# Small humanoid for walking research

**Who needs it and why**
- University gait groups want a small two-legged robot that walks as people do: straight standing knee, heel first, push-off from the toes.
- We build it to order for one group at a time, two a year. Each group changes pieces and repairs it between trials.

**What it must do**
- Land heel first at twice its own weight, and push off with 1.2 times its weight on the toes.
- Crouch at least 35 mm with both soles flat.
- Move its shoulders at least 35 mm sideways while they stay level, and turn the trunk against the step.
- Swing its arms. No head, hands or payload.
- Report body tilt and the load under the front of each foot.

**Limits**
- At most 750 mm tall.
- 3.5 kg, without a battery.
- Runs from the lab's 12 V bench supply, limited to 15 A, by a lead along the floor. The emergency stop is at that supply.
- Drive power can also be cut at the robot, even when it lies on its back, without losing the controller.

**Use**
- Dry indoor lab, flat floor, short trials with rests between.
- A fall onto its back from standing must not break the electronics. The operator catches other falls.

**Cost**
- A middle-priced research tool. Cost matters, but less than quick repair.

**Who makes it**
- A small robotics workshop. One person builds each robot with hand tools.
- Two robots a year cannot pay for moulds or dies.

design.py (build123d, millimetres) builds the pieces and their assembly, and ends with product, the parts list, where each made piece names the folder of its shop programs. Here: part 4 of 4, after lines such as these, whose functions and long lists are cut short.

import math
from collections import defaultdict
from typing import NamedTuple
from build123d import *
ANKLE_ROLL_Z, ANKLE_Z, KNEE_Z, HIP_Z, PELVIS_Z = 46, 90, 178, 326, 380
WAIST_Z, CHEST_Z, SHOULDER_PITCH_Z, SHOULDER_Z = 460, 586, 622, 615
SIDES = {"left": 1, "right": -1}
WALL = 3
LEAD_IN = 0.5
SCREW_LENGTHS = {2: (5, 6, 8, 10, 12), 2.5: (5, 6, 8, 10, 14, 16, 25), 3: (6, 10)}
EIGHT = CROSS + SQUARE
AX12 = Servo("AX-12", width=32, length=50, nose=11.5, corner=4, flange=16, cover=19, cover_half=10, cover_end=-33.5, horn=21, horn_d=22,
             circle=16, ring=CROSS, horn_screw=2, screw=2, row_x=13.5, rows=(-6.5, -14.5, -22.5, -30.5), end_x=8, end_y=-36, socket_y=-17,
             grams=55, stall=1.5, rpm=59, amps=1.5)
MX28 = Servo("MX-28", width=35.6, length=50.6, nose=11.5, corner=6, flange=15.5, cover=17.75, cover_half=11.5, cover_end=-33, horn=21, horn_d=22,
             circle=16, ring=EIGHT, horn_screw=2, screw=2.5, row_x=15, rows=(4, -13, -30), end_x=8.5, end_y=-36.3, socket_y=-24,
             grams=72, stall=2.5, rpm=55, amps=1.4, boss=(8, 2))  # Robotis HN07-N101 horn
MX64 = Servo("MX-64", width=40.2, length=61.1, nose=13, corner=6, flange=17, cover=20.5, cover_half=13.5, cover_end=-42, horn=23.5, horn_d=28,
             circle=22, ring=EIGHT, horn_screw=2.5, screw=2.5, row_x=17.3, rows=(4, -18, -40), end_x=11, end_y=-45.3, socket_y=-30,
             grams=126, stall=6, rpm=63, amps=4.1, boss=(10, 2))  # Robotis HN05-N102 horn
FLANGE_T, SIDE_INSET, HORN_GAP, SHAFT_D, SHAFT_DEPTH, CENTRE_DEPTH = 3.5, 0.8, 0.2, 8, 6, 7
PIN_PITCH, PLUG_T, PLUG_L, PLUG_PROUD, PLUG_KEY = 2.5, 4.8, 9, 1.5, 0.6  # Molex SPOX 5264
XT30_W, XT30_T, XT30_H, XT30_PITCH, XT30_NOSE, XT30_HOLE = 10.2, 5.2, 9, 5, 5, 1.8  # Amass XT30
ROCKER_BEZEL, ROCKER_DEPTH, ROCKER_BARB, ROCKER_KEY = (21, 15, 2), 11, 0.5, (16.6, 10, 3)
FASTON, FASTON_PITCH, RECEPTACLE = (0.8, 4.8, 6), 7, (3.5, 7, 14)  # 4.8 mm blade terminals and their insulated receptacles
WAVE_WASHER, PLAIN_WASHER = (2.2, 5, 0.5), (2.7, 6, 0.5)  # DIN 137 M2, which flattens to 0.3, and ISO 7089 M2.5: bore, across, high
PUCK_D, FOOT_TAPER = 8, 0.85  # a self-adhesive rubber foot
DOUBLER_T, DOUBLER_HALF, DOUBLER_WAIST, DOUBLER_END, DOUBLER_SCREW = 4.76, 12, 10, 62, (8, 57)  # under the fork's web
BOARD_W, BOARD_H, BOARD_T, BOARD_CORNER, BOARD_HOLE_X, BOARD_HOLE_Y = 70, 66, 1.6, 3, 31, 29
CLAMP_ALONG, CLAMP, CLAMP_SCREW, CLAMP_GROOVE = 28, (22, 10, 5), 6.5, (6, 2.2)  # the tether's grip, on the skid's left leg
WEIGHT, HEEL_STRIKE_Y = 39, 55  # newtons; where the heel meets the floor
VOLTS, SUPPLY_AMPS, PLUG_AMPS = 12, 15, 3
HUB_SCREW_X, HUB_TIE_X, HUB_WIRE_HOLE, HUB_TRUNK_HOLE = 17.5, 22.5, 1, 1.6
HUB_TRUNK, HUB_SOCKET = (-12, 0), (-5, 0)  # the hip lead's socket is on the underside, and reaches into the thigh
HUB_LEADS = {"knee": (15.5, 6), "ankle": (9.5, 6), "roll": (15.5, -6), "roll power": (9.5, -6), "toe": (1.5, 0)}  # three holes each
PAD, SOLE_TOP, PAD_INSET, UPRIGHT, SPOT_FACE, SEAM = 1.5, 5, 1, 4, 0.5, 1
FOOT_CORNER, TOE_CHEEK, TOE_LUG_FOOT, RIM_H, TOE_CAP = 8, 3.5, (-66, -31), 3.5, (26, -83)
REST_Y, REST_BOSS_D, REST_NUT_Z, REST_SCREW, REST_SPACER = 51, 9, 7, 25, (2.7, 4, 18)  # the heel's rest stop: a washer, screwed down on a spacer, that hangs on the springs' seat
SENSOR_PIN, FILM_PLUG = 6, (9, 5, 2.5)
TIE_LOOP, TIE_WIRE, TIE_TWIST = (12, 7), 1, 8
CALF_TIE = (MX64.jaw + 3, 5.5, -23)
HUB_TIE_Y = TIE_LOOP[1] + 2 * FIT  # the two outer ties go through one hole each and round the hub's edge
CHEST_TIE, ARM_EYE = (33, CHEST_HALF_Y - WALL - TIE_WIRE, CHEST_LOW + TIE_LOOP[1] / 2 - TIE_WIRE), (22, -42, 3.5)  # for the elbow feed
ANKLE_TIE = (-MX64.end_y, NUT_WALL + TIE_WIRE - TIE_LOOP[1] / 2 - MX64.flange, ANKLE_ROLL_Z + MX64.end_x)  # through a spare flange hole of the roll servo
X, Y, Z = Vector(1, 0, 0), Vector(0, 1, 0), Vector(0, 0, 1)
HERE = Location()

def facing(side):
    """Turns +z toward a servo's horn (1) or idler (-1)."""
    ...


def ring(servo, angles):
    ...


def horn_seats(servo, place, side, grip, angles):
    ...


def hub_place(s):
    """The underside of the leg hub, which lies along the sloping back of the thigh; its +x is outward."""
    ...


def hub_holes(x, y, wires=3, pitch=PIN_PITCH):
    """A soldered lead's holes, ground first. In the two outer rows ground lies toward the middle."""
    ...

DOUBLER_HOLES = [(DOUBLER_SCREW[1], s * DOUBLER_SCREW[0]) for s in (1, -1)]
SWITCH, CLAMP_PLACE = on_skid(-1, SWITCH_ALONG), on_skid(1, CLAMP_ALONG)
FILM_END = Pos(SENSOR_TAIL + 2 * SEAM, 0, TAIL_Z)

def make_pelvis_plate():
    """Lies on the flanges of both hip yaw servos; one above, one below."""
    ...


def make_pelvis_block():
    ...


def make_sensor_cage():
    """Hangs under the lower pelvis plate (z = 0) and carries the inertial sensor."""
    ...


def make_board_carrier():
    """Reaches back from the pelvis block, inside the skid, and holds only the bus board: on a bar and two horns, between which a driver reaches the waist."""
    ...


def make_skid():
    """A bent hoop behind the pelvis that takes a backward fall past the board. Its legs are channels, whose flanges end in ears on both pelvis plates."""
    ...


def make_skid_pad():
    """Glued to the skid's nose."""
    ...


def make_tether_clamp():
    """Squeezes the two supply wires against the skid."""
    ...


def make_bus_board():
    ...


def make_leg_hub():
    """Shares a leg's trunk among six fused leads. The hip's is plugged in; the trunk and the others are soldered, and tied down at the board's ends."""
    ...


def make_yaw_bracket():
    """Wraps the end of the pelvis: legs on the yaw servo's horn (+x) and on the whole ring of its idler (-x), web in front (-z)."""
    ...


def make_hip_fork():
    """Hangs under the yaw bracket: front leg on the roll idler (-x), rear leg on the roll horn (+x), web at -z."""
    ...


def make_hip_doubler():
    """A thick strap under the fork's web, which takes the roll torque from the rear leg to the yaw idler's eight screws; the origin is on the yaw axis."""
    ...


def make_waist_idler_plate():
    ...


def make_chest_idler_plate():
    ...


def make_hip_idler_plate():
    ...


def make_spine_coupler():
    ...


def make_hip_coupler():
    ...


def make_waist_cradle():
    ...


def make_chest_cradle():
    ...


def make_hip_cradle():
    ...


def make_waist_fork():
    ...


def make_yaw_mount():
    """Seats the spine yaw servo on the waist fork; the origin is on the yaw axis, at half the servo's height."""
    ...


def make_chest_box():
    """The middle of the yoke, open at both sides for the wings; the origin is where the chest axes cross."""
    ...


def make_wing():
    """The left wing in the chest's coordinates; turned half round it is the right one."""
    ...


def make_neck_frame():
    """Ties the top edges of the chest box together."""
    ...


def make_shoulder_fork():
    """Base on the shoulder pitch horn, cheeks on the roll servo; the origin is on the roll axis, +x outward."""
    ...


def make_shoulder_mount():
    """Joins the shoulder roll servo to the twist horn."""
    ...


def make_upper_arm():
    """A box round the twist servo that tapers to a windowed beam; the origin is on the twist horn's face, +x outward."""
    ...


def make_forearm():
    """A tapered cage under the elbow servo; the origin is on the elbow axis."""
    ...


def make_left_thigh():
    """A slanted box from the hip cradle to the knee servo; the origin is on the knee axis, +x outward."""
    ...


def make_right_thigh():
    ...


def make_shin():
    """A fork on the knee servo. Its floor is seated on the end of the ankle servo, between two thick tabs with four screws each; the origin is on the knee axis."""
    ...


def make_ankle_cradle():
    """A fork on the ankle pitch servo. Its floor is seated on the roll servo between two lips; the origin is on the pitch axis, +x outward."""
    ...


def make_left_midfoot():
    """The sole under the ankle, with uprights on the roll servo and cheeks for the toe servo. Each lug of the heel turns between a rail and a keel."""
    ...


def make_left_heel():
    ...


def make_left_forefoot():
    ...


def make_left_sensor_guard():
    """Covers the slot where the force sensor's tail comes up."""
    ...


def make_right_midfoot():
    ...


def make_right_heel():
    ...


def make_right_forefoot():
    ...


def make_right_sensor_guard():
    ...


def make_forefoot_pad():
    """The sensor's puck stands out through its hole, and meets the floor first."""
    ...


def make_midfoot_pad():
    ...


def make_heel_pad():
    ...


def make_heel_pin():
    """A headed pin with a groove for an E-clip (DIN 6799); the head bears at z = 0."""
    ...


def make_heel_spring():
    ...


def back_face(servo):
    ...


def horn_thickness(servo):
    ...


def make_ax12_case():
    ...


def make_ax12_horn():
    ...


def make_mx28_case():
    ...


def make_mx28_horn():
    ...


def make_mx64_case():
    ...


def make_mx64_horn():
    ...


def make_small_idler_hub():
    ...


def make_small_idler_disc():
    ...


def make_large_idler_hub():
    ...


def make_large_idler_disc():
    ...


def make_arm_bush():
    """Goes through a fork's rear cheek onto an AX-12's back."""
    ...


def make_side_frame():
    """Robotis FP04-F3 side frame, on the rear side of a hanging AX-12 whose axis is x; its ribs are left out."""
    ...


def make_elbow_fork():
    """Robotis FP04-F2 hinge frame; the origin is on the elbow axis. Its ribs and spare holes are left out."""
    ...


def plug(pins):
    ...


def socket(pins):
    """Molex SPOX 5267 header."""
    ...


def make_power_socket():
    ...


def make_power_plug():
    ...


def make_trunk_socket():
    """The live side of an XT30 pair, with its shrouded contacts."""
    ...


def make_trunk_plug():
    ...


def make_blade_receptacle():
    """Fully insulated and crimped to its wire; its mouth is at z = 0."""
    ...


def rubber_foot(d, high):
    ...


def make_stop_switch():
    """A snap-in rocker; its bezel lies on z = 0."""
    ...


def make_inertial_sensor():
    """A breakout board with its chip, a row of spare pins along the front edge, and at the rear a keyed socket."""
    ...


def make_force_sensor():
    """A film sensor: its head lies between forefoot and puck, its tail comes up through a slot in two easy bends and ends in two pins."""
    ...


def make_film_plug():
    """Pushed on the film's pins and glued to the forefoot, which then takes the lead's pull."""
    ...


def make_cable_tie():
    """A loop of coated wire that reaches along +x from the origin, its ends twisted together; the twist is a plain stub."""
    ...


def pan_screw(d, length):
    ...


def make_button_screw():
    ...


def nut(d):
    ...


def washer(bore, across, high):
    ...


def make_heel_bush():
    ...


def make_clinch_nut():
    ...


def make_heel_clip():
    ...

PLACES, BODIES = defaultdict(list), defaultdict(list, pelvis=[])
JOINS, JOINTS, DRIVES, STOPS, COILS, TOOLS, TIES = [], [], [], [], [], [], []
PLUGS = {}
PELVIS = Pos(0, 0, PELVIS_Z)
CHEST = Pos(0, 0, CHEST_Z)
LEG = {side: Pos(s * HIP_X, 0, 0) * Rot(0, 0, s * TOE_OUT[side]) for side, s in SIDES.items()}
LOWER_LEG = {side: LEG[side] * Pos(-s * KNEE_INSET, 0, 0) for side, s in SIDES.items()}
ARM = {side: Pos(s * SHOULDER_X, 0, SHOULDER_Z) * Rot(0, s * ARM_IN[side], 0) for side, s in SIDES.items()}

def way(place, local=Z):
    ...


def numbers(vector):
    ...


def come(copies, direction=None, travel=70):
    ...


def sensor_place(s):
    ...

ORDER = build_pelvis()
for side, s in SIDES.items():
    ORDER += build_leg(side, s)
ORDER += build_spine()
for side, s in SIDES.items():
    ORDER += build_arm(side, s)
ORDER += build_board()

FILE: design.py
# ================================================================ wiring
# Supply: 12 V, limited to 15 A, from a bench supply through the tether and its clamp into the bus board's "supply" plug.
# The emergency stop is the latching mushroom button in that supply's output, at the operator's hand, and is left out with it.
#   servo rail  12 V: 15 A blade fuse, then the rocker in the skid's side, which cuts this rail only; it feeds nine bus sockets, each behind a resettable fuse, and two trunks
#   logic rail  12 V, 80 mA, ahead of the rocker: 0.2 A resettable fuse, diode and 100 uF, to the controller module's VIN; the module gives 3.3 V to the data buffer and the three sensors
# Each servo holds its own driver and encoder, and has two sockets in parallel for leads (ground, 12 V, data) with 3 A plugs. Every lead is wired pin to pin.
# Each trunk (XT30, 15 A) feeds the hub on its thigh, which has six fused leads and takes the data from the hip pitch servo. A feed marked * has no data wire.
#   servos                         at stall  feeds                              each fuse holds, trips
#   each shoulder pitch and roll   3.0 A     board                              1.5 A, 3 A
#   each arm twist and elbow       3.0 A     board                              1.5 A, 3 A
#   waist pitch and roll           2.8 A     board                              1.5 A, 3 A
#   spine yaw, chest pitch, roll   4.2 A     board to yaw, board to roll*       1.5 A, 3 A
#   each toe                       1.4 A     hub                                1.5 A, 3 A
#   each ankle roll                4.1 A     hub, hub*                          2 A, 3.5 A
#   each knee and ankle pitch      8.2 A     hub to knee, hub to ankle*         2 A, 3.5 A
#   each hip yaw, roll and pitch   9.6 A     board to yaw, hub to pitch         2 A, 3.5 A
# The last two groups have no more sockets to be fed through. The controller shares 6 A among the torque limits of each, so that one MX-64 can take its whole 4.1 A
# while the others have 1.9 A; pushing off takes 3.4 A at most. A jam ends by the servo's own overload shutdown; the fuses are for shorts and for a limit that fails.
# The inertial sensor goes to the module's I2C port by four wires, each force sensor to an analogue input by two.
BUS_WIRE, SENSOR_WIRE, TRUNK_WIRE, POWER_WIRE, LAY = 1.4, 0.8, 2.3, 2.7, 0.1  # over the insulation: 21, 28, 18 and 16 AWG
WIRE_EXIT, WIRE_NECK, WIRE_LIFT = 0.9, 8, 1.5  # a side socket's wires rise over the servo's flange
WIRE_BEND = 3.2  # radius, in diameters
CABLES = []


class Spot(NamedTuple):
    """A point of a lead. In a plug, hole or tie its heading is fixed, and so is the way in which its wires lie side by side."""

    body: str
    at: Vector
    heading: Vector = None
    across: Vector = None


def on(body, frame, s, *points):
    """Points of a lead that ride on a body, given for the left side."""
    return [Spot(body, (frame * Pos(s * x, y, z)).position) for x, y, z in points]


def through(body, place, at, heading, across=Y):
    return [Spot(body, (place * Pos(at)).position, way(place, heading), across and way(place, across))]


def backward(spots):
    return [spot._replace(heading=spot.heading and -spot.heading) for spot in spots[::-1]]


def plugged(name, neck=True, spare=0):
    """A lead's end: its plug, of which some pins may be spare, and the wires' first straight stretch."""
    body, place, sideways = PLUGS[name]
    rises = [(WIRE_EXIT, PLUG_L), (WIRE_EXIT + WIRE_LIFT, PLUG_L + WIRE_NECK)] if sideways else [(0, PLUG_L)]
    return [spot for y, z in rises[:1 + neck] for spot in through(body, place, (spare * PIN_PITCH / 2, y, z), Z, X)]


def soldered(body, hub, holes, tie_y, d=BUS_WIRE):
    """A lead's end in these holes of the leg hub, ground first, and its bend toward the tie at that end."""
    first, last = Vector(*holes[0], BOARD_T), Vector(*holes[-1], BOARD_T)
    middle = (first + last) / 2
    toward = (Vector(math.copysign(HUB_TIE_X, middle.X), tie_y, BOARD_T) - middle).normalized()
    return through(body, hub, middle, Z, (first - last).normalized()) + through(body, hub, middle + (toward + Z) * WIRE_BEND * d, toward, None)


def lead(first, between, last, count=3, d=BUS_WIRE, pitches=(PIN_PITCH, PIN_PITCH), colours=("black",), keyed=True):
    """Wires side by side from one end to the other; they twist evenly between the points that hold them, and fan out to the same pins at both ends."""
    path = [*first, *between, *backward(last)]
    ways = [p.heading or ((path[k + 1].at - p.at).normalized() + (p.at - path[k - 1].at).normalized()).normalized() for k, p in enumerate(path)]
    held, sides = [k for k, p in enumerate(path) if p.across], [path[0].across]
    spans = list(zip(held, held[1:]))
    longest = max(spans, key=lambda span: span[1] - span[0])
    carried = {}
    for a, b in spans:
        run = [path[a].across]
        for heading in ways[a + 1:b + 1]:
            run.append((run[-1] - heading * run[-1].dot(heading)).normalized())
        carried[a, b] = run, math.degrees(math.atan2(run[-1].cross(path[b].across).dot(ways[b]), run[-1].dot(path[b].across)))
    crossed = keyed and sum(abs(angle) > 90 for _, angle in carried.values()) % 2  # then the longest span takes half a turn more
    for (a, b), (run, angle) in carried.items():
        twist, hand = (angle + 90) % 180 - 90, math.copysign(1, sides[a].dot(path[a].across))
        twist -= math.copysign(180, twist) * (crossed and (a, b) == longest)
        sides += [run[k].rotate(Axis((0, 0, 0), ways[a + k]), twist * k / (b - a)) * hand for k in range(1, len(run))]
    for n in range(count):
        spread = lambda k: (n - (count - 1) / 2) * {0: pitches[0], len(path) - 1: pitches[1]}.get(k, d + LAY)
        CABLES.append({"d": d, "finish": f"{colours[n % len(colours)]} plastic",
                       "through": [[p.body, numbers(p.at + sides[k] * spread(k)), numbers(ways[k])] for k, p in enumerate(path)]})


def link(pitch, roll, servo, frame, s):
    """The short lead round a coupler's corner."""
    edge = servo.width / 2 + PLUG_PROUD - PLUG_T / 2 + WIRE_EXIT + WIRE_LIFT
    corner = on(PLUGS[f"{pitch} rear"][0], frame, s, (-edge + 2, edge + 1.6, servo.socket_y))
    lead(plugged(f"{pitch} rear"), corner, plugged(f"{roll} link"))


# The loops as they hang, in the coordinates of the left leg, lower leg and arm: the points on one link, then those on the next.
YAW_EXIT = (36.5, -19.8, 367.5), (30.5, -21.5, 359.5), (29.5, -27, 347)  # inboard of the yaw bracket's sweep
HIP_LOOP = {"right": ((-21, -39, 333), (-2, -41, 319), (18, -39, 305), (37, -28, 297), (46, -6, 296), (43, 16, 296), (35, 24, 296), (27, 24.8, 296)),
            "left": ((-35, -32, 322), (-39, -30, 298), (-46, -14, 286), (-46, 15, 298), (-40, 55, 302), (-15, 79, 300), (15, 79, 298), (34, 60, 296), (38, 37, 298), (31.5, 25, 297))}
THIGH_LOOP = {"right": (((-19, -25, 294),), ((-24, -47, 289), (-34, -61, 270), (-31, -60, 248), (-18, -40, 238), (-10, -14, 236))),  # full flexion takes 160 of its length
              "left": (((-19, -25, 294),), ((-21, -47, 290), (-22, -65, 272), (-18, -63, 248), (-13, -42, 237), (-11, -16, 236)))}
# Above its tie the right knee's lead bows forward, with slack for the knee's full bend
KNEE_LOOP = {"right": (((11, -24, 207), (14, -38, 208), (16, -54, 204), (17, -58, 188)),
                       ((17, -45, 178), (17, -30, 173), (19, -25, 162), (28, -27, 153), (46, -30, 151), (58, -30, 138), (54, -30, 120), (38, -29, 111), (24, -25, 117))),
             "left": (((12, -26, 208), (19, -36, 205), (23, -53, 196)), ((27, -61, 176), (31, -56, 149), (31, -38, 127), (22, -25, 120)))}
FOOT_LOOP = (59, -23, 69), (60, -44, 63), (46, -67, 45), (25, -73, 44)
# From the hub down the back of the leg, in layers through its outer ties and the calf tie. Points on the thigh; on the shin above and below its tie;
# on the ankle above and below its tie; on the foot; on the forefoot
HUB_LAYERS = {"knee": (1, 6.1), "ankle": (1, 7.6), "sole": (1, 9), "roll": (-1, 6.1), "roll power": (-1, 7.6), "toe": (-1, 9.2)}  # which tie; height
CALF_LAYERS = {"ankle": (-2.2, 8.3), "sole": (-2.2, 10.7), "roll": (-0.7, 9), "roll power": (0.8, 9), "toe": (2.3, 9)}
KNEE_WAY, KNEE_FLAT, KNEE_RISE = ((39, 24, 229), (35, 21.3, 220)), (22, 21.3, 210.5), 30  # there the lead lies flat on the thigh, under the folded shin
ANKLE_WAY = ((41, 27, 229), (38, 27, 214), (31, 21, 195)), ((24, 17, 173),), ((25, 16, 143), (30, 21, 131), (25, 23, 121))
ROLL_WAY = ((43, 24, 241), (45, 25, 222), (35, 22, 197)), ((28, 17, 171),), ((29, 18, 141), (40, 28, 126), (46, 34, 109)), ((42, 37, 88), (36, 35, 73), (39, 23, 69))
ROLL_POWER_WAY = ((45, 26, 242), (48, 28, 222), (38, 24, 197)), ((31, 17, 172),), ((32, 20, 141), (44, 28, 126), (52, 35, 107)), ((50, 39, 80), (44, 39, 52), (35, 33, 32), (31, 23, 26))
TOE_WAY = ((47, 28, 243), (51, 31, 222), (41, 26, 197)), ((34, 17, 172),), ((34, 16, 141), (48, 26, 126), (58, 29, 106)), ((58, 28, 80), (58, 19, 54), (57, 4, 40), (55, -11, 41))
SOLE_WAY = (((42, 30, 229), (42, 31, 213), (32, 25, 195)), ((26, 19, 172),), ((27, 21, 140), (44, 34, 124), (58, 36, 104)), ((54, 20, 86), (51, -4, 78), (50, -16, 68)),
            ((52, -17, 43), (64, -20, 33)), ((69, -34, 24),), ((65, -51, 14), (53, -60, 8)))
# From the hub's inner tie up to the board, 315 long, of which the hip takes 285 at the ends of all three of its ranges
TRUNK_LOOP = ((-39, 36, 247), (-35, 50, 261)), ((-33, 63, 281), (-32, 55, 302), (-32, 33, 312), (-32, 36, 331), (-33, 64, 337), (-22, 92, 345))
TRUNK_FEED = (61, 109, 372), (60, 119, 399), (43, 120, 414), (30, 109, 416)
SOLE_FEED, SOLE_BESIDE, SOLE_OVER = ((60.5, 88, 349), (62, 121, 402), (50, 116, 430), (33, 102, 440)), 2.5, ((-7, 27, 235), (8, 30, 233))
TETHER = (((18, 110, 408), (26, 119, 406), (38, 117, 403), (43, 101, 400), (40, 84, 399), (32.5, 77, 393)),
          ((32, 79, 365), (31, 90, 357), (6, 120, 348), (-50, 170, 336), (-95, 200, 312), (-117, 200, 265), (-124, 200, 200), (-112, 200, 140), (-145, 200, 68), (-200, 200, 21), (-235, 200, 3)))
TETHER_END = (-260, 200, POWER_WIRE / 2)
LEG_FEED = (33, 99, 428), (43, 100, 426), (46, 80, 417), (36, 55, 410), (27, 40, 397), (29, 37, 380), (36, 31, 370), (38, 22, 369)
SHOULDER_FEED = ((23, 101, 432), (24, 114, 454), (28, 122, 490), (31, 112, 530), (34, 88, 548)), ((38, 64, 534), (42, 42, 531), (45, 22, 556), (48, 8, 585), (50, 5, 599))
# The elbow feed runs beside the shoulder's, and on beside the armpit loop: points on the pelvis; on the chest before and after its tie; on the arm's root
ELBOW_FEED = ((15, 101, 432), (17, 123, 448), (21, 145, 494), (24, 133, 549), (24, 98, 568)), ((24, 66, 574), (22, 42, 593), (24.5, 31, 600))
ELBOW_SLACK = {"right": (((46, 27, 598), (56, 20, 578), (63, 10, 554), (82, 20, 538)), ((-32, 34, -73), (-20, 44, -46), (-10, 45, -23), (0, 35, -22))),
               "left": (((46, 30, 600), (58, 40, 590), (66, 54, 584), (80, 68, 585)), ((-37, 79, -25), (-15, 68, -16), (-4, 50, -14), (1, 34, -22)))}
ARMPIT_LOOP = {"right": (((50, -5, 599), (50, -4, 578), (60, 2, 552), (82, 14, 536)), ((-32, 28, -75), (-16, 38, -50), (-7, 36, -26))),
               "left": (((50, -5, 599), (53, -2, 582), (62, 22, 574), (78, 54, 580)), ((-38, 70, -28), (-16, 60, -21), (-7, 37, -18)))}
TWIST_LOOP = (-4, 33, -56), (-16, 36, -74), (-27, 24, -92), (-22, 8, -97), (-6, 5, -97), (12, 5, -98)
ELBOW_LOOP = {"right": (((19, -4, -104), (30, 0, -122), (38, 16, -146)), ((28, 38, -168), (6, 42, -177), (-4, 33, -177))),
              "left": (((10, -5, -97), (-8, -5, -98), (-24, -2, -108), (-34, 8, -135)), ((-33, 24, -160), (-24, 39, -174), (-11, 40, -177), (-5.5, 32, -177)))}
WAIST_FEED = ((-2, 106, 427), (-16, 122, 424), (-44, 120, 424), (-56, 84, 417), (-50, 40, 410), (-48, 0, 409)), ((-49, -22, 417), (-36, -29, 430), (-22, -25, 435))
YAW_FEED = ((-7, 101, 432), (-8, 112, 454), (-10, 113, 488), (-13, 92, 512)), ((-18, 66, 514), (-28, 44, 514), (-43, 28, 510), (-46, 24, 494), (-36, 24, 483), (-25, 24, 484))
CHEST_FEED = ((8, 101, 431), (9, 114, 454), (12, 123, 492), (14, 115, 536), (17, 92, 553)), ((26, 68, 556), (33, 48, 562), (31.5, 34, 563), (24.5, 28.5, 562))
CHEST_LOOP = ((25, 24, 484), (35, 22, 486), (39, 10, 500)), ((33, -12, 514), (19, -28, 522), (4, -31, 535), (-8, -31, 550), (-10, -23.5, 560))
IMU_WAY = (0, 28, 350), (5, 52, 361), (11, 78, 374), (12, 90, 391), (9, 101, 402), (7, 112, 411), (10, 118, 425), (11, 111, 438), (13, 100, 440)
STOP_WAY = (-14, 112, 407), (-6, 115, 404), (1, 110, 401), (3, 95, 399), (4, 84, 390), (14, 72, 383), (13, 59, 382), (6, 54, 381)

for side, s in SIDES.items():
    leg, low, arm = LEG[side], LOWER_LEG[side], ARM[side]
    name = lambda part: f"{side} {part}"
    loop = lambda first, second, frame, points: on(first, frame, s, *points[0]) + on(second, frame, s, *points[1])
    lead(plugged(f"board {side} leg"), on("pelvis", HERE, s, *LEG_FEED), plugged(name("hip yaw rear"), neck=False))
    lead(plugged(name("hip yaw front"), neck=False), on("pelvis", HERE, s, *YAW_EXIT) + on(name("hip block"), leg, s, *HIP_LOOP[side]), plugged(name("hip roll free")))
    link(name("hip pitch"), name("hip roll"), MX64, leg * Pos(0, 0, HIP_Z), s)
    thigh, shin, ankle = name("thigh"), name("shin"), name("ankle")
    hub = low * Pos(0, 0, KNEE_Z) * hub_place(s)
    inner_tie = lambda layer: through(thigh, hub, (-HUB_TIE_X, 0, layer), X)
    tie_y = lambda part: s * HUB_LAYERS[part][0] * (HUB_TIE_Y - LEAD_IN)  # the right hub is turned half round, so its two outer rows change leads
    tied = lambda part: through(thigh, hub, (HUB_TIE_X, tie_y(part), HUB_LAYERS[part][1]), X)
    from_hub = lambda part, wires=3: soldered(thigh, hub, hub_holes(HUB_LEADS[part][0], s * HUB_LEADS[part][1])[:wires], tie_y(part))
    at_calf = lambda part: through(shin, low * Pos(s * (CALF_TIE[0] + CALF_LAYERS[part][0]), CALF_TIE[1] + CALF_LAYERS[part][1], KNEE_Z + CALF_TIE[2]), (0, 0, 0), -Z)
    down = lambda part, points: tied(part) + loop(thigh, shin, low, points) + at_calf(part) + on(shin, low, s, *points[2]) + [p for rest in points[3:4] for p in on(ankle, low, s, *rest)]
    at_ankle = lambda reach, heading: through(ankle, low * Pos(s * ANKLE_TIE[0], *ANKLE_TIE[1:]), (s * reach, 0, 0), heading)
    lead(plugged(name("hip pitch front")), loop(name("hip block"), thigh, leg, THIGH_LOOP[side]), plugged(name("hub")))
    flat = through(thigh, low * Pos(s * KNEE_FLAT[0], *KNEE_FLAT[1:]) * Rot(0, -s * KNEE_RISE, 0), (0, 0, 0), -s * X, Z)
    lead(from_hub("knee"), tied("knee") + on(thigh, low, s, *KNEE_WAY) + flat, plugged(name("knee rear")))
    lead(plugged(name("knee front"), neck=False), loop(thigh, shin, low, KNEE_LOOP[side]), plugged(name("ankle pitch front")))
    lead(from_hub("ankle", 2), down("ankle", ANKLE_WAY), plugged(name("ankle pitch rear"), spare=1), 2)
    lead(from_hub("roll"), down("roll", ROLL_WAY), plugged(name("ankle roll upper")))
    lead(from_hub("roll power", 2), down("roll power", ROLL_POWER_WAY), plugged(name("ankle roll lower"), spare=1), 2)
    lead(from_hub("toe"), down("toe", TOE_WAY) + at_ankle(TIE_LOOP[0] - WALL, Z) + on(name("foot"), low, s, *FOOT_LOOP), plugged(name("toe front")))
    lead(plugged(f"board {side} trunk"), backward(loop(thigh, name("hip block"), leg, TRUNK_LOOP) + on("pelvis", HERE, s, *TRUNK_FEED)) + inner_tie(BOARD_T + WIRE_BEND * TRUNK_WIRE),
         soldered(thigh, hub, hub_holes(*HUB_TRUNK, 2, XT30_PITCH), 0, TRUNK_WIRE), 2, TRUNK_WIRE, (XT30_PITCH, XT30_PITCH))
    film = low * sensor_place(s) * FILM_END
    lead(plugged(f"board {side} sole"),
         backward(loop(thigh, name("hip block"), leg * Pos(-s * SOLE_BESIDE, 0, 0), TRUNK_LOOP) + on("pelvis", HERE, s, *SOLE_FEED)) + inner_tie(HUB_LAYERS["knee"][1]) + on(thigh, low, s, *SOLE_OVER)
         + down("sole", SOLE_WAY) + at_ankle(1.5 * WALL, -Z) + loop(ankle, name("foot"), low, SOLE_WAY[4:]) + on(name("forefoot"), low, s, *SOLE_WAY[6]),
         through(name("forefoot"), film, (FILM_PLUG[0], 0, 0), X), 2, SENSOR_WIRE, keyed=False)
    lead(plugged(f"board {side} shoulder"), loop("pelvis", "chest", HERE, SHOULDER_FEED), plugged(name("shoulder pitch rear")))
    lead(plugged(name("shoulder pitch front")), on("chest", HERE, s, *ARMPIT_LOOP[side][0]) + on(name("arm root"), arm, s, *ARMPIT_LOOP[side][1]), plugged(name("shoulder roll inner")))
    at_chest = through("chest", CHEST * Pos(s * CHEST_TIE[0], *CHEST_TIE[1:]), (0, TIE_LOOP[0] - WALL, 0), s * X, Z)
    at_root = through(name("arm root"), arm * Pos(0, *ARM_EYE[:2]), (0, TIE_LOOP[0] - WALL - 1, 0), -Z, X)
    slack = on("chest", HERE, s, *ELBOW_SLACK[side][0]) + on(name("arm root"), arm, s, *ELBOW_SLACK[side][1])
    lead(plugged(f"board {side} elbow"), loop("pelvis", "chest", HERE, ELBOW_FEED) + at_chest + slack + at_root + on(name("upper arm"), arm, s, *TWIST_LOOP), plugged(name("arm twist rear")))
    lead(plugged(name("arm twist front")), loop(name("upper arm"), name("forearm"), arm, ELBOW_LOOP[side]), plugged(name("elbow inner")))

for feed, body, points, end, wires in (("waist", "waist block", WAIST_FEED, "waist pitch front", 3), ("spine yaw", "abdomen", YAW_FEED, "spine yaw right", 3), ("chest", "chest block", CHEST_FEED, "chest roll free", 2)):
    lead(plugged(f"board {feed}", spare=3 - wires), on("pelvis", HERE, 1, *points[0]) + on(body, HERE, 1, *points[1]), plugged(end, neck=wires == 3, spare=3 - wires), wires)
link("waist pitch", "waist roll", MX28, Pos(0, 0, WAIST_Z), 1)
lead(plugged("spine yaw left"), on("abdomen", HERE, 1, *CHEST_LOOP[0]) + on("chest block", HERE, 1, *CHEST_LOOP[1]), plugged("chest pitch front", neck=False))
link("chest pitch", "chest roll", MX28, CHEST, 1)
lead(plugged("inertial sensor"), on("pelvis", HERE, 1, *IMU_WAY), plugged("board inertial"), 4, SENSOR_WIRE, colours=("red", "black", "white", "yellow"))
blades = through("pelvis", PELVIS * SWITCH, (0, 0, -ROCKER_DEPTH - RECEPTACLE[2]), -Z, X)
lead(plugged("board stop"), on("pelvis", HERE, 1, *STOP_WAY), blades, 2, POWER_WIRE, (XT30_PITCH, FASTON_PITCH), ("red",), keyed=False)
# The tether leaves along the floor for the bench supply, which is left out; all of it is drawn as riding on the pelvis
clamped = [spot for k in (-1, 1) for spot in through("pelvis", PELVIS * CLAMP_PLACE, (0, k * CLAMP[1] / 2, CLAMP_GROOVE[1] / 2), Y, X)]
lead(plugged("board supply"), on("pelvis", HERE, 1, *TETHER[0]) + clamped + on("pelvis", HERE, 1, *TETHER[1]), through("pelvis", HERE, TETHER_END, X), 2, POWER_WIRE, (XT30_PITCH, XT30_PITCH), keyed=False)
ORDER.append(come(TIES) | {"in_place": "tied"})


SWAY = 10  # degrees: it brings the centre of mass 12 mm inside the stance sole


def stride(side, s):
    """One step on the spot: the weight moves over the other foot, and the leg lifts, swings and sets down while trunk and arms answer it."""
    other = "right" if s > 0 else "left"
    lift = {f"{side} hip pitch": 55, f"{side} knee": 80, f"{side} ankle pitch": 15, f"{side} toe": 35, f"{side} hip yaw": 10,
            f"{side} hip roll": SWAY, f"{side} ankle roll": SWAY, f"{other} hip roll": -SWAY, f"{other} ankle roll": -SWAY,
            f"{other} shoulder pitch": 45, f"{side} shoulder pitch": -30, "spine yaw": 18 * s, "waist roll": -5 * s, "chest roll": 5 * s}
    reach = lift | {f"{side} hip pitch": 35, f"{side} knee": 10, f"{side} ankle pitch": -10, f"{side} toe": 0}
    return [{"move": lift, "seconds": 0.7}, {"move": reach, "seconds": 0.5}, {"move": reach | {f"{side} hip pitch": 18, f"{side} knee": 36, f"{side} ankle pitch": -18, f"{side} heel": 5}, "seconds": 0.4},
            {"move": dict.fromkeys([*lift, f"{side} heel"], 0), "seconds": 0.4}]


def arms(roll, twist, elbow):
    return {f"{side} {joint}": value for side in SIDES for joint, value in (("shoulder roll", roll), ("arm twist", twist), ("elbow", elbow))}


SHOW = [{"move": arms(14, 80, 50), "seconds": 0.5}, *stride("left", 1), *stride("right", -1),
        {"move": arms(80, 0, 80) | {"waist pitch": -8, "chest pitch": -12}, "seconds": 0.8},
        {"move": arms(15, 80, 20) | {"waist pitch": 18, "chest pitch": 18}, "seconds": 0.8},
        {"move": arms(0, 0, 0) | {"waist pitch": 0, "chest pitch": 0}, "seconds": 0.6}]


def copies(piece, shape):
    return [place * shape for place in PLACES[piece]]


def tapped(d, pitch, seats, depth):
    return [{"male": False, "d": d, "pitch": pitch, "from": numbers(s.position), "to": numbers((s * Pos(0, 0, -depth)).position)} for s in seats]


COARSE = {2: 0.4, 2.5: 0.45, 3: 0.5}

def servo_pieces(servo, title, horn_finish):
    name = f"Robotis Dynamixel {title} servo, 12 V, {servo.stall:g} N m, {servo.amps:g} A at stall"
    case = tapped(3, COARSE[3], [Pos(0, 0, -back_face(servo)) * facing(-1)], CENTRE_DEPTH)
    horn = tapped(servo.horn_screw, COARSE[servo.horn_screw], horn_seats(servo, HERE, 1, 0, servo.ring), horn_thickness(servo))
    horn += tapped(3, COARSE[3], [Pos(0, 0, servo.horn)], CENTRE_DEPTH) if servo is AX12 else []
    return {f"{servo.name} case": {"bought": name, "finish": "#19191b plastic", "grams": servo.grams - 4, "threads": case},
            f"{servo.name} horn": {"bought": name, "finish": horn_finish, "grams": 4, "threads": horn}}


def idler_pieces(size, servo, title, grams):
    name, top = f"Robotis {title} idler set with ball bearing", servo.horn - servo.cover
    return {f"{size} idler hub": {"bought": name, "finish": "steel", "grams": 1},
            f"{size} idler disc": {"bought": name, "finish": "aluminium", "grams": grams,
                                   "threads": tapped(servo.horn_screw, COARSE[servo.horn_screw], [Pos(x, y, top) for x, y in ring(servo, EIGHT)], top - HORN_GAP)}}


def made(names, material, finish):
    return {name: {"folder": name.lower().replace(" ", "_"), "material": material, "finish": finish} for name in names}


if __name__ == "__main__":
    assembly = Compound(children=[
        *copies("Pelvis plate", make_pelvis_plate()),  # Pelvis plate
        *copies("Pelvis block", make_pelvis_block()),  # Pelvis block
        *copies("Sensor cage", make_sensor_cage()),  # Sensor cage
        *copies("Board carrier", make_board_carrier()),  # Board carrier
        *copies("Skid", make_skid()),  # Skid
        *copies("Skid pad", make_skid_pad()),  # Skid pad
        *copies("Tether clamp", make_tether_clamp()),  # Tether clamp
        *copies("Bus board", make_bus_board()),  # Bus board
        *copies("Leg hub", make_leg_hub()),  # Leg hub
        *copies("Yaw bracket", make_yaw_bracket()),  # Yaw bracket
        *copies("Hip fork", make_hip_fork()),  # Hip fork
        *copies("Hip doubler", make_hip_doubler()),  # Hip doubler
        *copies("Hip idler plate", make_hip_idler_plate()),  # Hip idler plate
        *copies("Waist idler plate", make_waist_idler_plate()),  # Waist idler plate
        *copies("Chest idler plate", make_chest_idler_plate()),  # Chest idler plate
        *copies("Spine coupler", make_spine_coupler()),  # Spine coupler
        *copies("Hip coupler", make_hip_coupler()),  # Hip coupler
        *copies("Waist cradle", make_waist_cradle()),  # Waist cradle
        *copies("Chest cradle", make_chest_cradle()),  # Chest cradle
        *copies("Hip cradle", make_hip_cradle()),  # Hip cradle
        *copies("Waist fork", make_waist_fork()),  # Waist fork
        *copies("Yaw mount", make_yaw_mount()),  # Yaw mount
        *copies("Chest box", make_chest_box()),  # Chest box
        *copies("Wing", make_wing()),  # Wing
        *copies("Neck frame", make_neck_frame()),  # Neck frame
        *copies("Shoulder fork", make_shoulder_fork()),  # Shoulder fork
        *copies("Shoulder mount", make_shoulder_mount()),  # Shoulder mount
        *copies("Upper arm", make_upper_arm()),  # Upper arm
        *copies("Forearm", make_forearm()),  # Forearm
        *copies("Left thigh", make_left_thigh()),  # Left thigh
        *copies("Right thigh", make_right_thigh()),  # Right thigh
        *copies("Shin", make_shin()),  # Shin
        *copies("Ankle cradle", make_ankle_cradle()),  # Ankle cradle
        *copies("Left midfoot", make_left_midfoot()),  # Left midfoot
        *copies("Right midfoot", make_right_midfoot()),  # Right midfoot
        *copies("Left heel", make_left_heel()),  # Left heel
        *copies("Right heel", make_right_heel()),  # Right heel
        *copies("Left forefoot", make_left_forefoot()),  # Left forefoot
        *copies("Right forefoot", make_right_forefoot()),  # Right forefoot
        *copies("Left sensor guard", make_left_sensor_guard()),  # Left sensor guard
        *copies("Right sensor guard", make_right_sensor_guard()),  # Right sensor guard
        *copies("Forefoot pad", make_forefoot_pad()),  # Forefoot pad
        *copies("Midfoot pad", make_midfoot_pad()),  # Midfoot pad
        *copies("Heel pad", make_heel_pad()),  # Heel pad
        *copies("Heel pin", make_heel_pin()),  # Heel pin
        *copies("Heel spring", make_heel_spring()),  # Heel spring
        *copies("AX-12 case", make_ax12_case()),  # AX-12 case
        *copies("AX-12 horn", make_ax12_horn()),  # AX-12 horn
        *copies("MX-28 case", make_mx28_case()),  # MX-28 case
        *copies("MX-28 horn", make_mx28_horn()),  # MX-28 horn
        *copies("MX-64 case", make_mx64_case()),  # MX-64 case
        *copies("MX-64 horn", make_mx64_horn()),  # MX-64 horn
        *copies("Small idler hub", make_small_idler_hub()),  # Small idler hub
        *copies("Small idler disc", make_small_idler_disc()),  # Small idler disc
        *copies("Large idler hub", make_large_idler_hub()),  # Large idler hub
        *copies("Large idler disc", make_large_idler_disc()),  # Large idler disc
        *copies("Arm bush", make_arm_bush()),  # Arm bush
        *copies("Side frame", make_side_frame()),  # Side frame
        *copies("Elbow fork", make_elbow_fork()),  # Elbow fork
        *copies("Bus plug", plug(3)),  # Bus plug
        *copies("Bus socket", socket(3)),  # Bus socket
        *copies("Sole plug", plug(2)),  # Sole plug
        *copies("Sole socket", socket(2)),  # Sole socket
        *copies("Sensor plug", plug(4)),  # Sensor plug
        *copies("Sensor socket", socket(4)),  # Sensor socket
        *copies("Power plug", make_power_plug()),  # Power plug
        *copies("Power socket", make_power_socket()),  # Power socket
        *copies("Trunk plug", make_trunk_plug()),  # Trunk plug
        *copies("Trunk socket", make_trunk_socket()),  # Trunk socket
        *copies("Blade receptacle", make_blade_receptacle()),  # Blade receptacle
        *copies("Film plug", make_film_plug()),  # Film plug
        *copies("Sensor puck", rubber_foot(PUCK_D, PAD)),  # Sensor puck
        *copies("Stop switch", make_stop_switch()),  # Stop switch
        *copies("Inertial sensor", make_inertial_sensor()),  # Inertial sensor
        *copies("Force sensor", make_force_sensor()),  # Force sensor
        *copies("Cable tie", make_cable_tie()),  # Cable tie
        *copies("Screw M2x5", pan_screw(2, 5)),  # Screw M2x5
        *copies("Screw M2x6", pan_screw(2, 6)),  # Screw M2x6
        *copies("Screw M2x8", pan_screw(2, 8)),  # Screw M2x8
        *copies("Screw M2x10", pan_screw(2, 10)),  # Screw M2x10
        *copies("Screw M2x12", pan_screw(2, 12)),  # Screw M2x12
        *copies("Screw M2.5x5", pan_screw(2.5, 5)),  # Screw M2.5x5
        *copies("Screw M2.5x6", pan_screw(2.5, 6)),  # Screw M2.5x6
        *copies("Screw M2.5x8", pan_screw(2.5, 8)),  # Screw M2.5x8
        *copies("Screw M2.5x10", pan_screw(2.5, 10)),  # Screw M2.5x10
        *copies("Screw M2.5x14", pan_screw(2.5, 14)),  # Screw M2.5x14
        *copies("Screw M2.5x16", pan_screw(2.5, 16)),  # Screw M2.5x16
        *copies("Screw M2.5x25", pan_screw(2.5, 25)),  # Screw M2.5x25
        *copies("Screw M3x6", pan_screw(3, 6)),  # Screw M3x6
        *copies("Screw M3x10", pan_screw(3, 10)),  # Screw M3x10
        *copies("Button screw", make_button_screw()),  # Button screw
        *copies("Nut M2", nut(2)),  # Nut M2
        *copies("Nut M2.5", nut(2.5)),  # Nut M2.5
        *copies("Wave washer", washer(*WAVE_WASHER)),  # Wave washer
        *copies("Plain washer", washer(*PLAIN_WASHER)),  # Plain washer
        *copies("Heel bush", make_heel_bush()),  # Heel bush
        *copies("Rest spacer", washer(*REST_SPACER)),  # Rest spacer
        *copies("Clinch nut", make_clinch_nut()),  # Clinch nut
        *copies("Heel clip", make_heel_clip()),  # Heel clip
    ])

    product = {
        "name": "ODOI printed servo humanoid",
        "yearly": 2,
        "pieces": {
            **made(["Pelvis block", "Sensor cage", "Board carrier", "Tether clamp", "Spine coupler", "Hip coupler", "Waist cradle", "Chest cradle", "Hip cradle", "Waist fork", "Yaw mount",
                    "Chest box", "Wing", "Neck frame", "Shoulder fork", "Shoulder mount", "Upper arm", "Forearm", "Left thigh", "Right thigh", "Shin", "Ankle cradle",
                    "Left midfoot", "Right midfoot", "Left heel", "Right heel", "Left forefoot", "Right forefoot"], "resin", "#d6d0c8 plastic"),
            **made(["Left sensor guard", "Right sensor guard"], "resin", "#f4ead8 plastic"),
            **made(["Pelvis plate", "Yaw bracket", "Hip fork", "Hip idler plate", "Waist idler plate"], "aluminium 5052-H32", "aluminium"),
            "Hip doubler": {"folder": "hip_doubler", "material": "aluminium 5052-H32", "finish": "aluminium",
                            "threads": tapped(2.5, COARSE[2.5], [Pos(x, y, DOUBLER_T) for x, y in DOUBLER_HOLES], DOUBLER_T)},
            **made(["Skid pad"], "foam", "black rubber"),
            **made(["Chest idler plate", "Skid"], "aluminium 5052-H32", "black paint"),
            **made(["Forefoot pad", "Midfoot pad", "Heel pad"], "rubber", "black rubber"),
            **made(["Heel pin"], "stainless steel 303", "stainless steel"),
            **made(["Heel spring"], "stainless steel 304", "stainless steel"),
            **made(["Bus board"], "FR4", "#1f6fb0 plastic"),
            **made(["Leg hub"], "FR4", "#19191b plastic"),
            **servo_pieces(AX12, "AX-12+", "#19191b plastic"),
            **servo_pieces(MX28, "MX-28T", "aluminium"),
            **servo_pieces(MX64, "MX-64T", "aluminium"),
            **idler_pieces("Small", MX28, "HN07-I101", 3),
            **idler_pieces("Large", MX64, "HN05-I101", 5),
            "Arm bush": {"bought": "Robotis BPF-WA/BU bush", "material": "acetal (POM)", "finish": "#c9cdcc plastic", "grams": 0.4},
            "Side frame": {"bought": "Robotis FP04-F3 side frame", "material": "PC", "finish": "#e4e8e4 plastic", "grams": 5},
            "Elbow fork": {"bought": "Robotis FP04-F2 hinge frame", "material": "PC", "finish": "#d5dbdc plastic", "grams": 8},
            "Bus plug": {"bought": "Molex SPOX 5264 plug, 3 pins, 3 A", "material": "PA6", "finish": "white plastic", "grams": 0.5},
            "Bus socket": {"bought": "Molex SPOX 5267 header, 3 pins, 3 A", "material": "PA6", "finish": "white plastic", "grams": 0.4},
            "Sole plug": {"bought": "Molex SPOX 5264 plug, 2 pins", "material": "PA6", "finish": "white plastic", "grams": 0.4},
            "Sole socket": {"bought": "Molex SPOX 5267 header, 2 pins", "material": "PA6", "finish": "white plastic", "grams": 0.3},
            "Sensor plug": {"bought": "Molex SPOX 5264 plug, 4 pins", "material": "PA6", "finish": "#30363f plastic", "grams": 0.6},
            "Sensor socket": {"bought": "Molex SPOX 5267 header, 4 pins", "material": "PA6", "finish": "#30363f plastic", "grams": 0.5},
            "Power plug": {"bought": "Amass XT30U plug, 15 A, 30 A peak", "material": "PA6", "finish": "yellow plastic", "grams": 1},
            "Power socket": {"bought": "Amass XT30UPB board connector, 15 A, 30 A peak", "material": "PA6", "finish": "yellow plastic", "grams": 1},
            "Trunk plug": {"bought": "Amass XT30U male plug, 15 A, 30 A peak", "material": "PA6", "finish": "yellow plastic", "grams": 1},
            "Trunk socket": {"bought": "Amass XT30UPB female board connector, 15 A, 30 A peak", "material": "PA6", "finish": "yellow plastic", "grams": 1},
            "Blade receptacle": {"bought": "insulated crimp receptacle 4.8 x 0.8, 20 A", "material": "PA6", "finish": "#2c4f9e plastic", "grams": 0.7},
            "Film plug": {"bought": "crimp housing for a film sensor's pins, 2 ways, 2.54 pitch", "material": "PC", "finish": "#d6d0c8 plastic", "grams": 0.2},
            "Sensor puck": {"bought": f"FOOT {PUCK_D}x{PAD}"},
            "Stop switch": {"bought": "latching rocker switch 21 x 15, 12 V 20 A", "finish": "#19191b plastic", "grams": 5},
            "Inertial sensor": {"bought": "9-axis inertial sensor breakout with a 4-pin socket, I2C, 3.3 V", "finish": "#9a4a3c plastic", "grams": 3.5},
            "Cable tie": {"bought": "twist tie, coated wire 1 x 60", "material": "PVC", "finish": "white plastic", "grams": 0.2},
            "Force sensor": {"bought": "film force sensor, 12 mm, 100 N", "material": "PET", "finish": "#3f9c7c plastic", "grams": 0.3, "flexible": True},
            **{f"Screw M{d:g}x{length}": {"bought": f"ISO7045 M{d:g}x{length}"} for d, lengths in SCREW_LENGTHS.items() for length in lengths},
            "Button screw": {"bought": "ISO7380 M3x6"},
            "Nut M2": {"bought": "ISO4032 M2"},
            "Nut M2.5": {"bought": "ISO4032 M2.5"},
            "Wave washer": {"bought": "DIN137 M2"},
            "Plain washer": {"bought": "ISO7089 M2.5"},
            "Heel bush": {"bought": "igus iglidur GSM-0405-04 plain bush, 4 x 5.5 x 4", "material": "PA6", "finish": "dark grey plastic", "grams": 0.1},
            "Rest spacer": {"bought": "round spacer for M2.5, 4 x 2.7 x 18", "material": "aluminium 6061-T6", "finish": "aluminium", "grams": 0.3},
            "Clinch nut": {"bought": "CLINCH M3"},
            "Heel clip": {"bought": "DIN6799 3.2"},
        },
        "bodies": BODIES,
        "joins": JOINS,
        "joints": JOINTS,
        "stops": STOPS,
        "springs": COILS,
        "drives": DRIVES,
        "tools": TOOLS,
        "balances": True,
        "cables": CABLES,
        "order": ORDER,
        "show": SHOW,
        "spec": {"size": [None, None, 650], "grams": 3500, "volts": VOLTS, "watts": VOLTS * SUPPLY_AMPS,
                 "loads": [{"on": "Left heel-1", "newtons": 2 * WEIGHT, "way": [0, 0, 1], "at": numbers((LOWER_LEG["left"] * Pos(0, HEEL_STRIKE_Y, PAD)).position)},
                           {"on": "Left forefoot-1", "newtons": 1.2 * WEIGHT, "way": [0, 0, 1], "at": numbers((LOWER_LEG["left"] * Pos(0, TOE_CAP[1], PAD)).position)}]},
    }
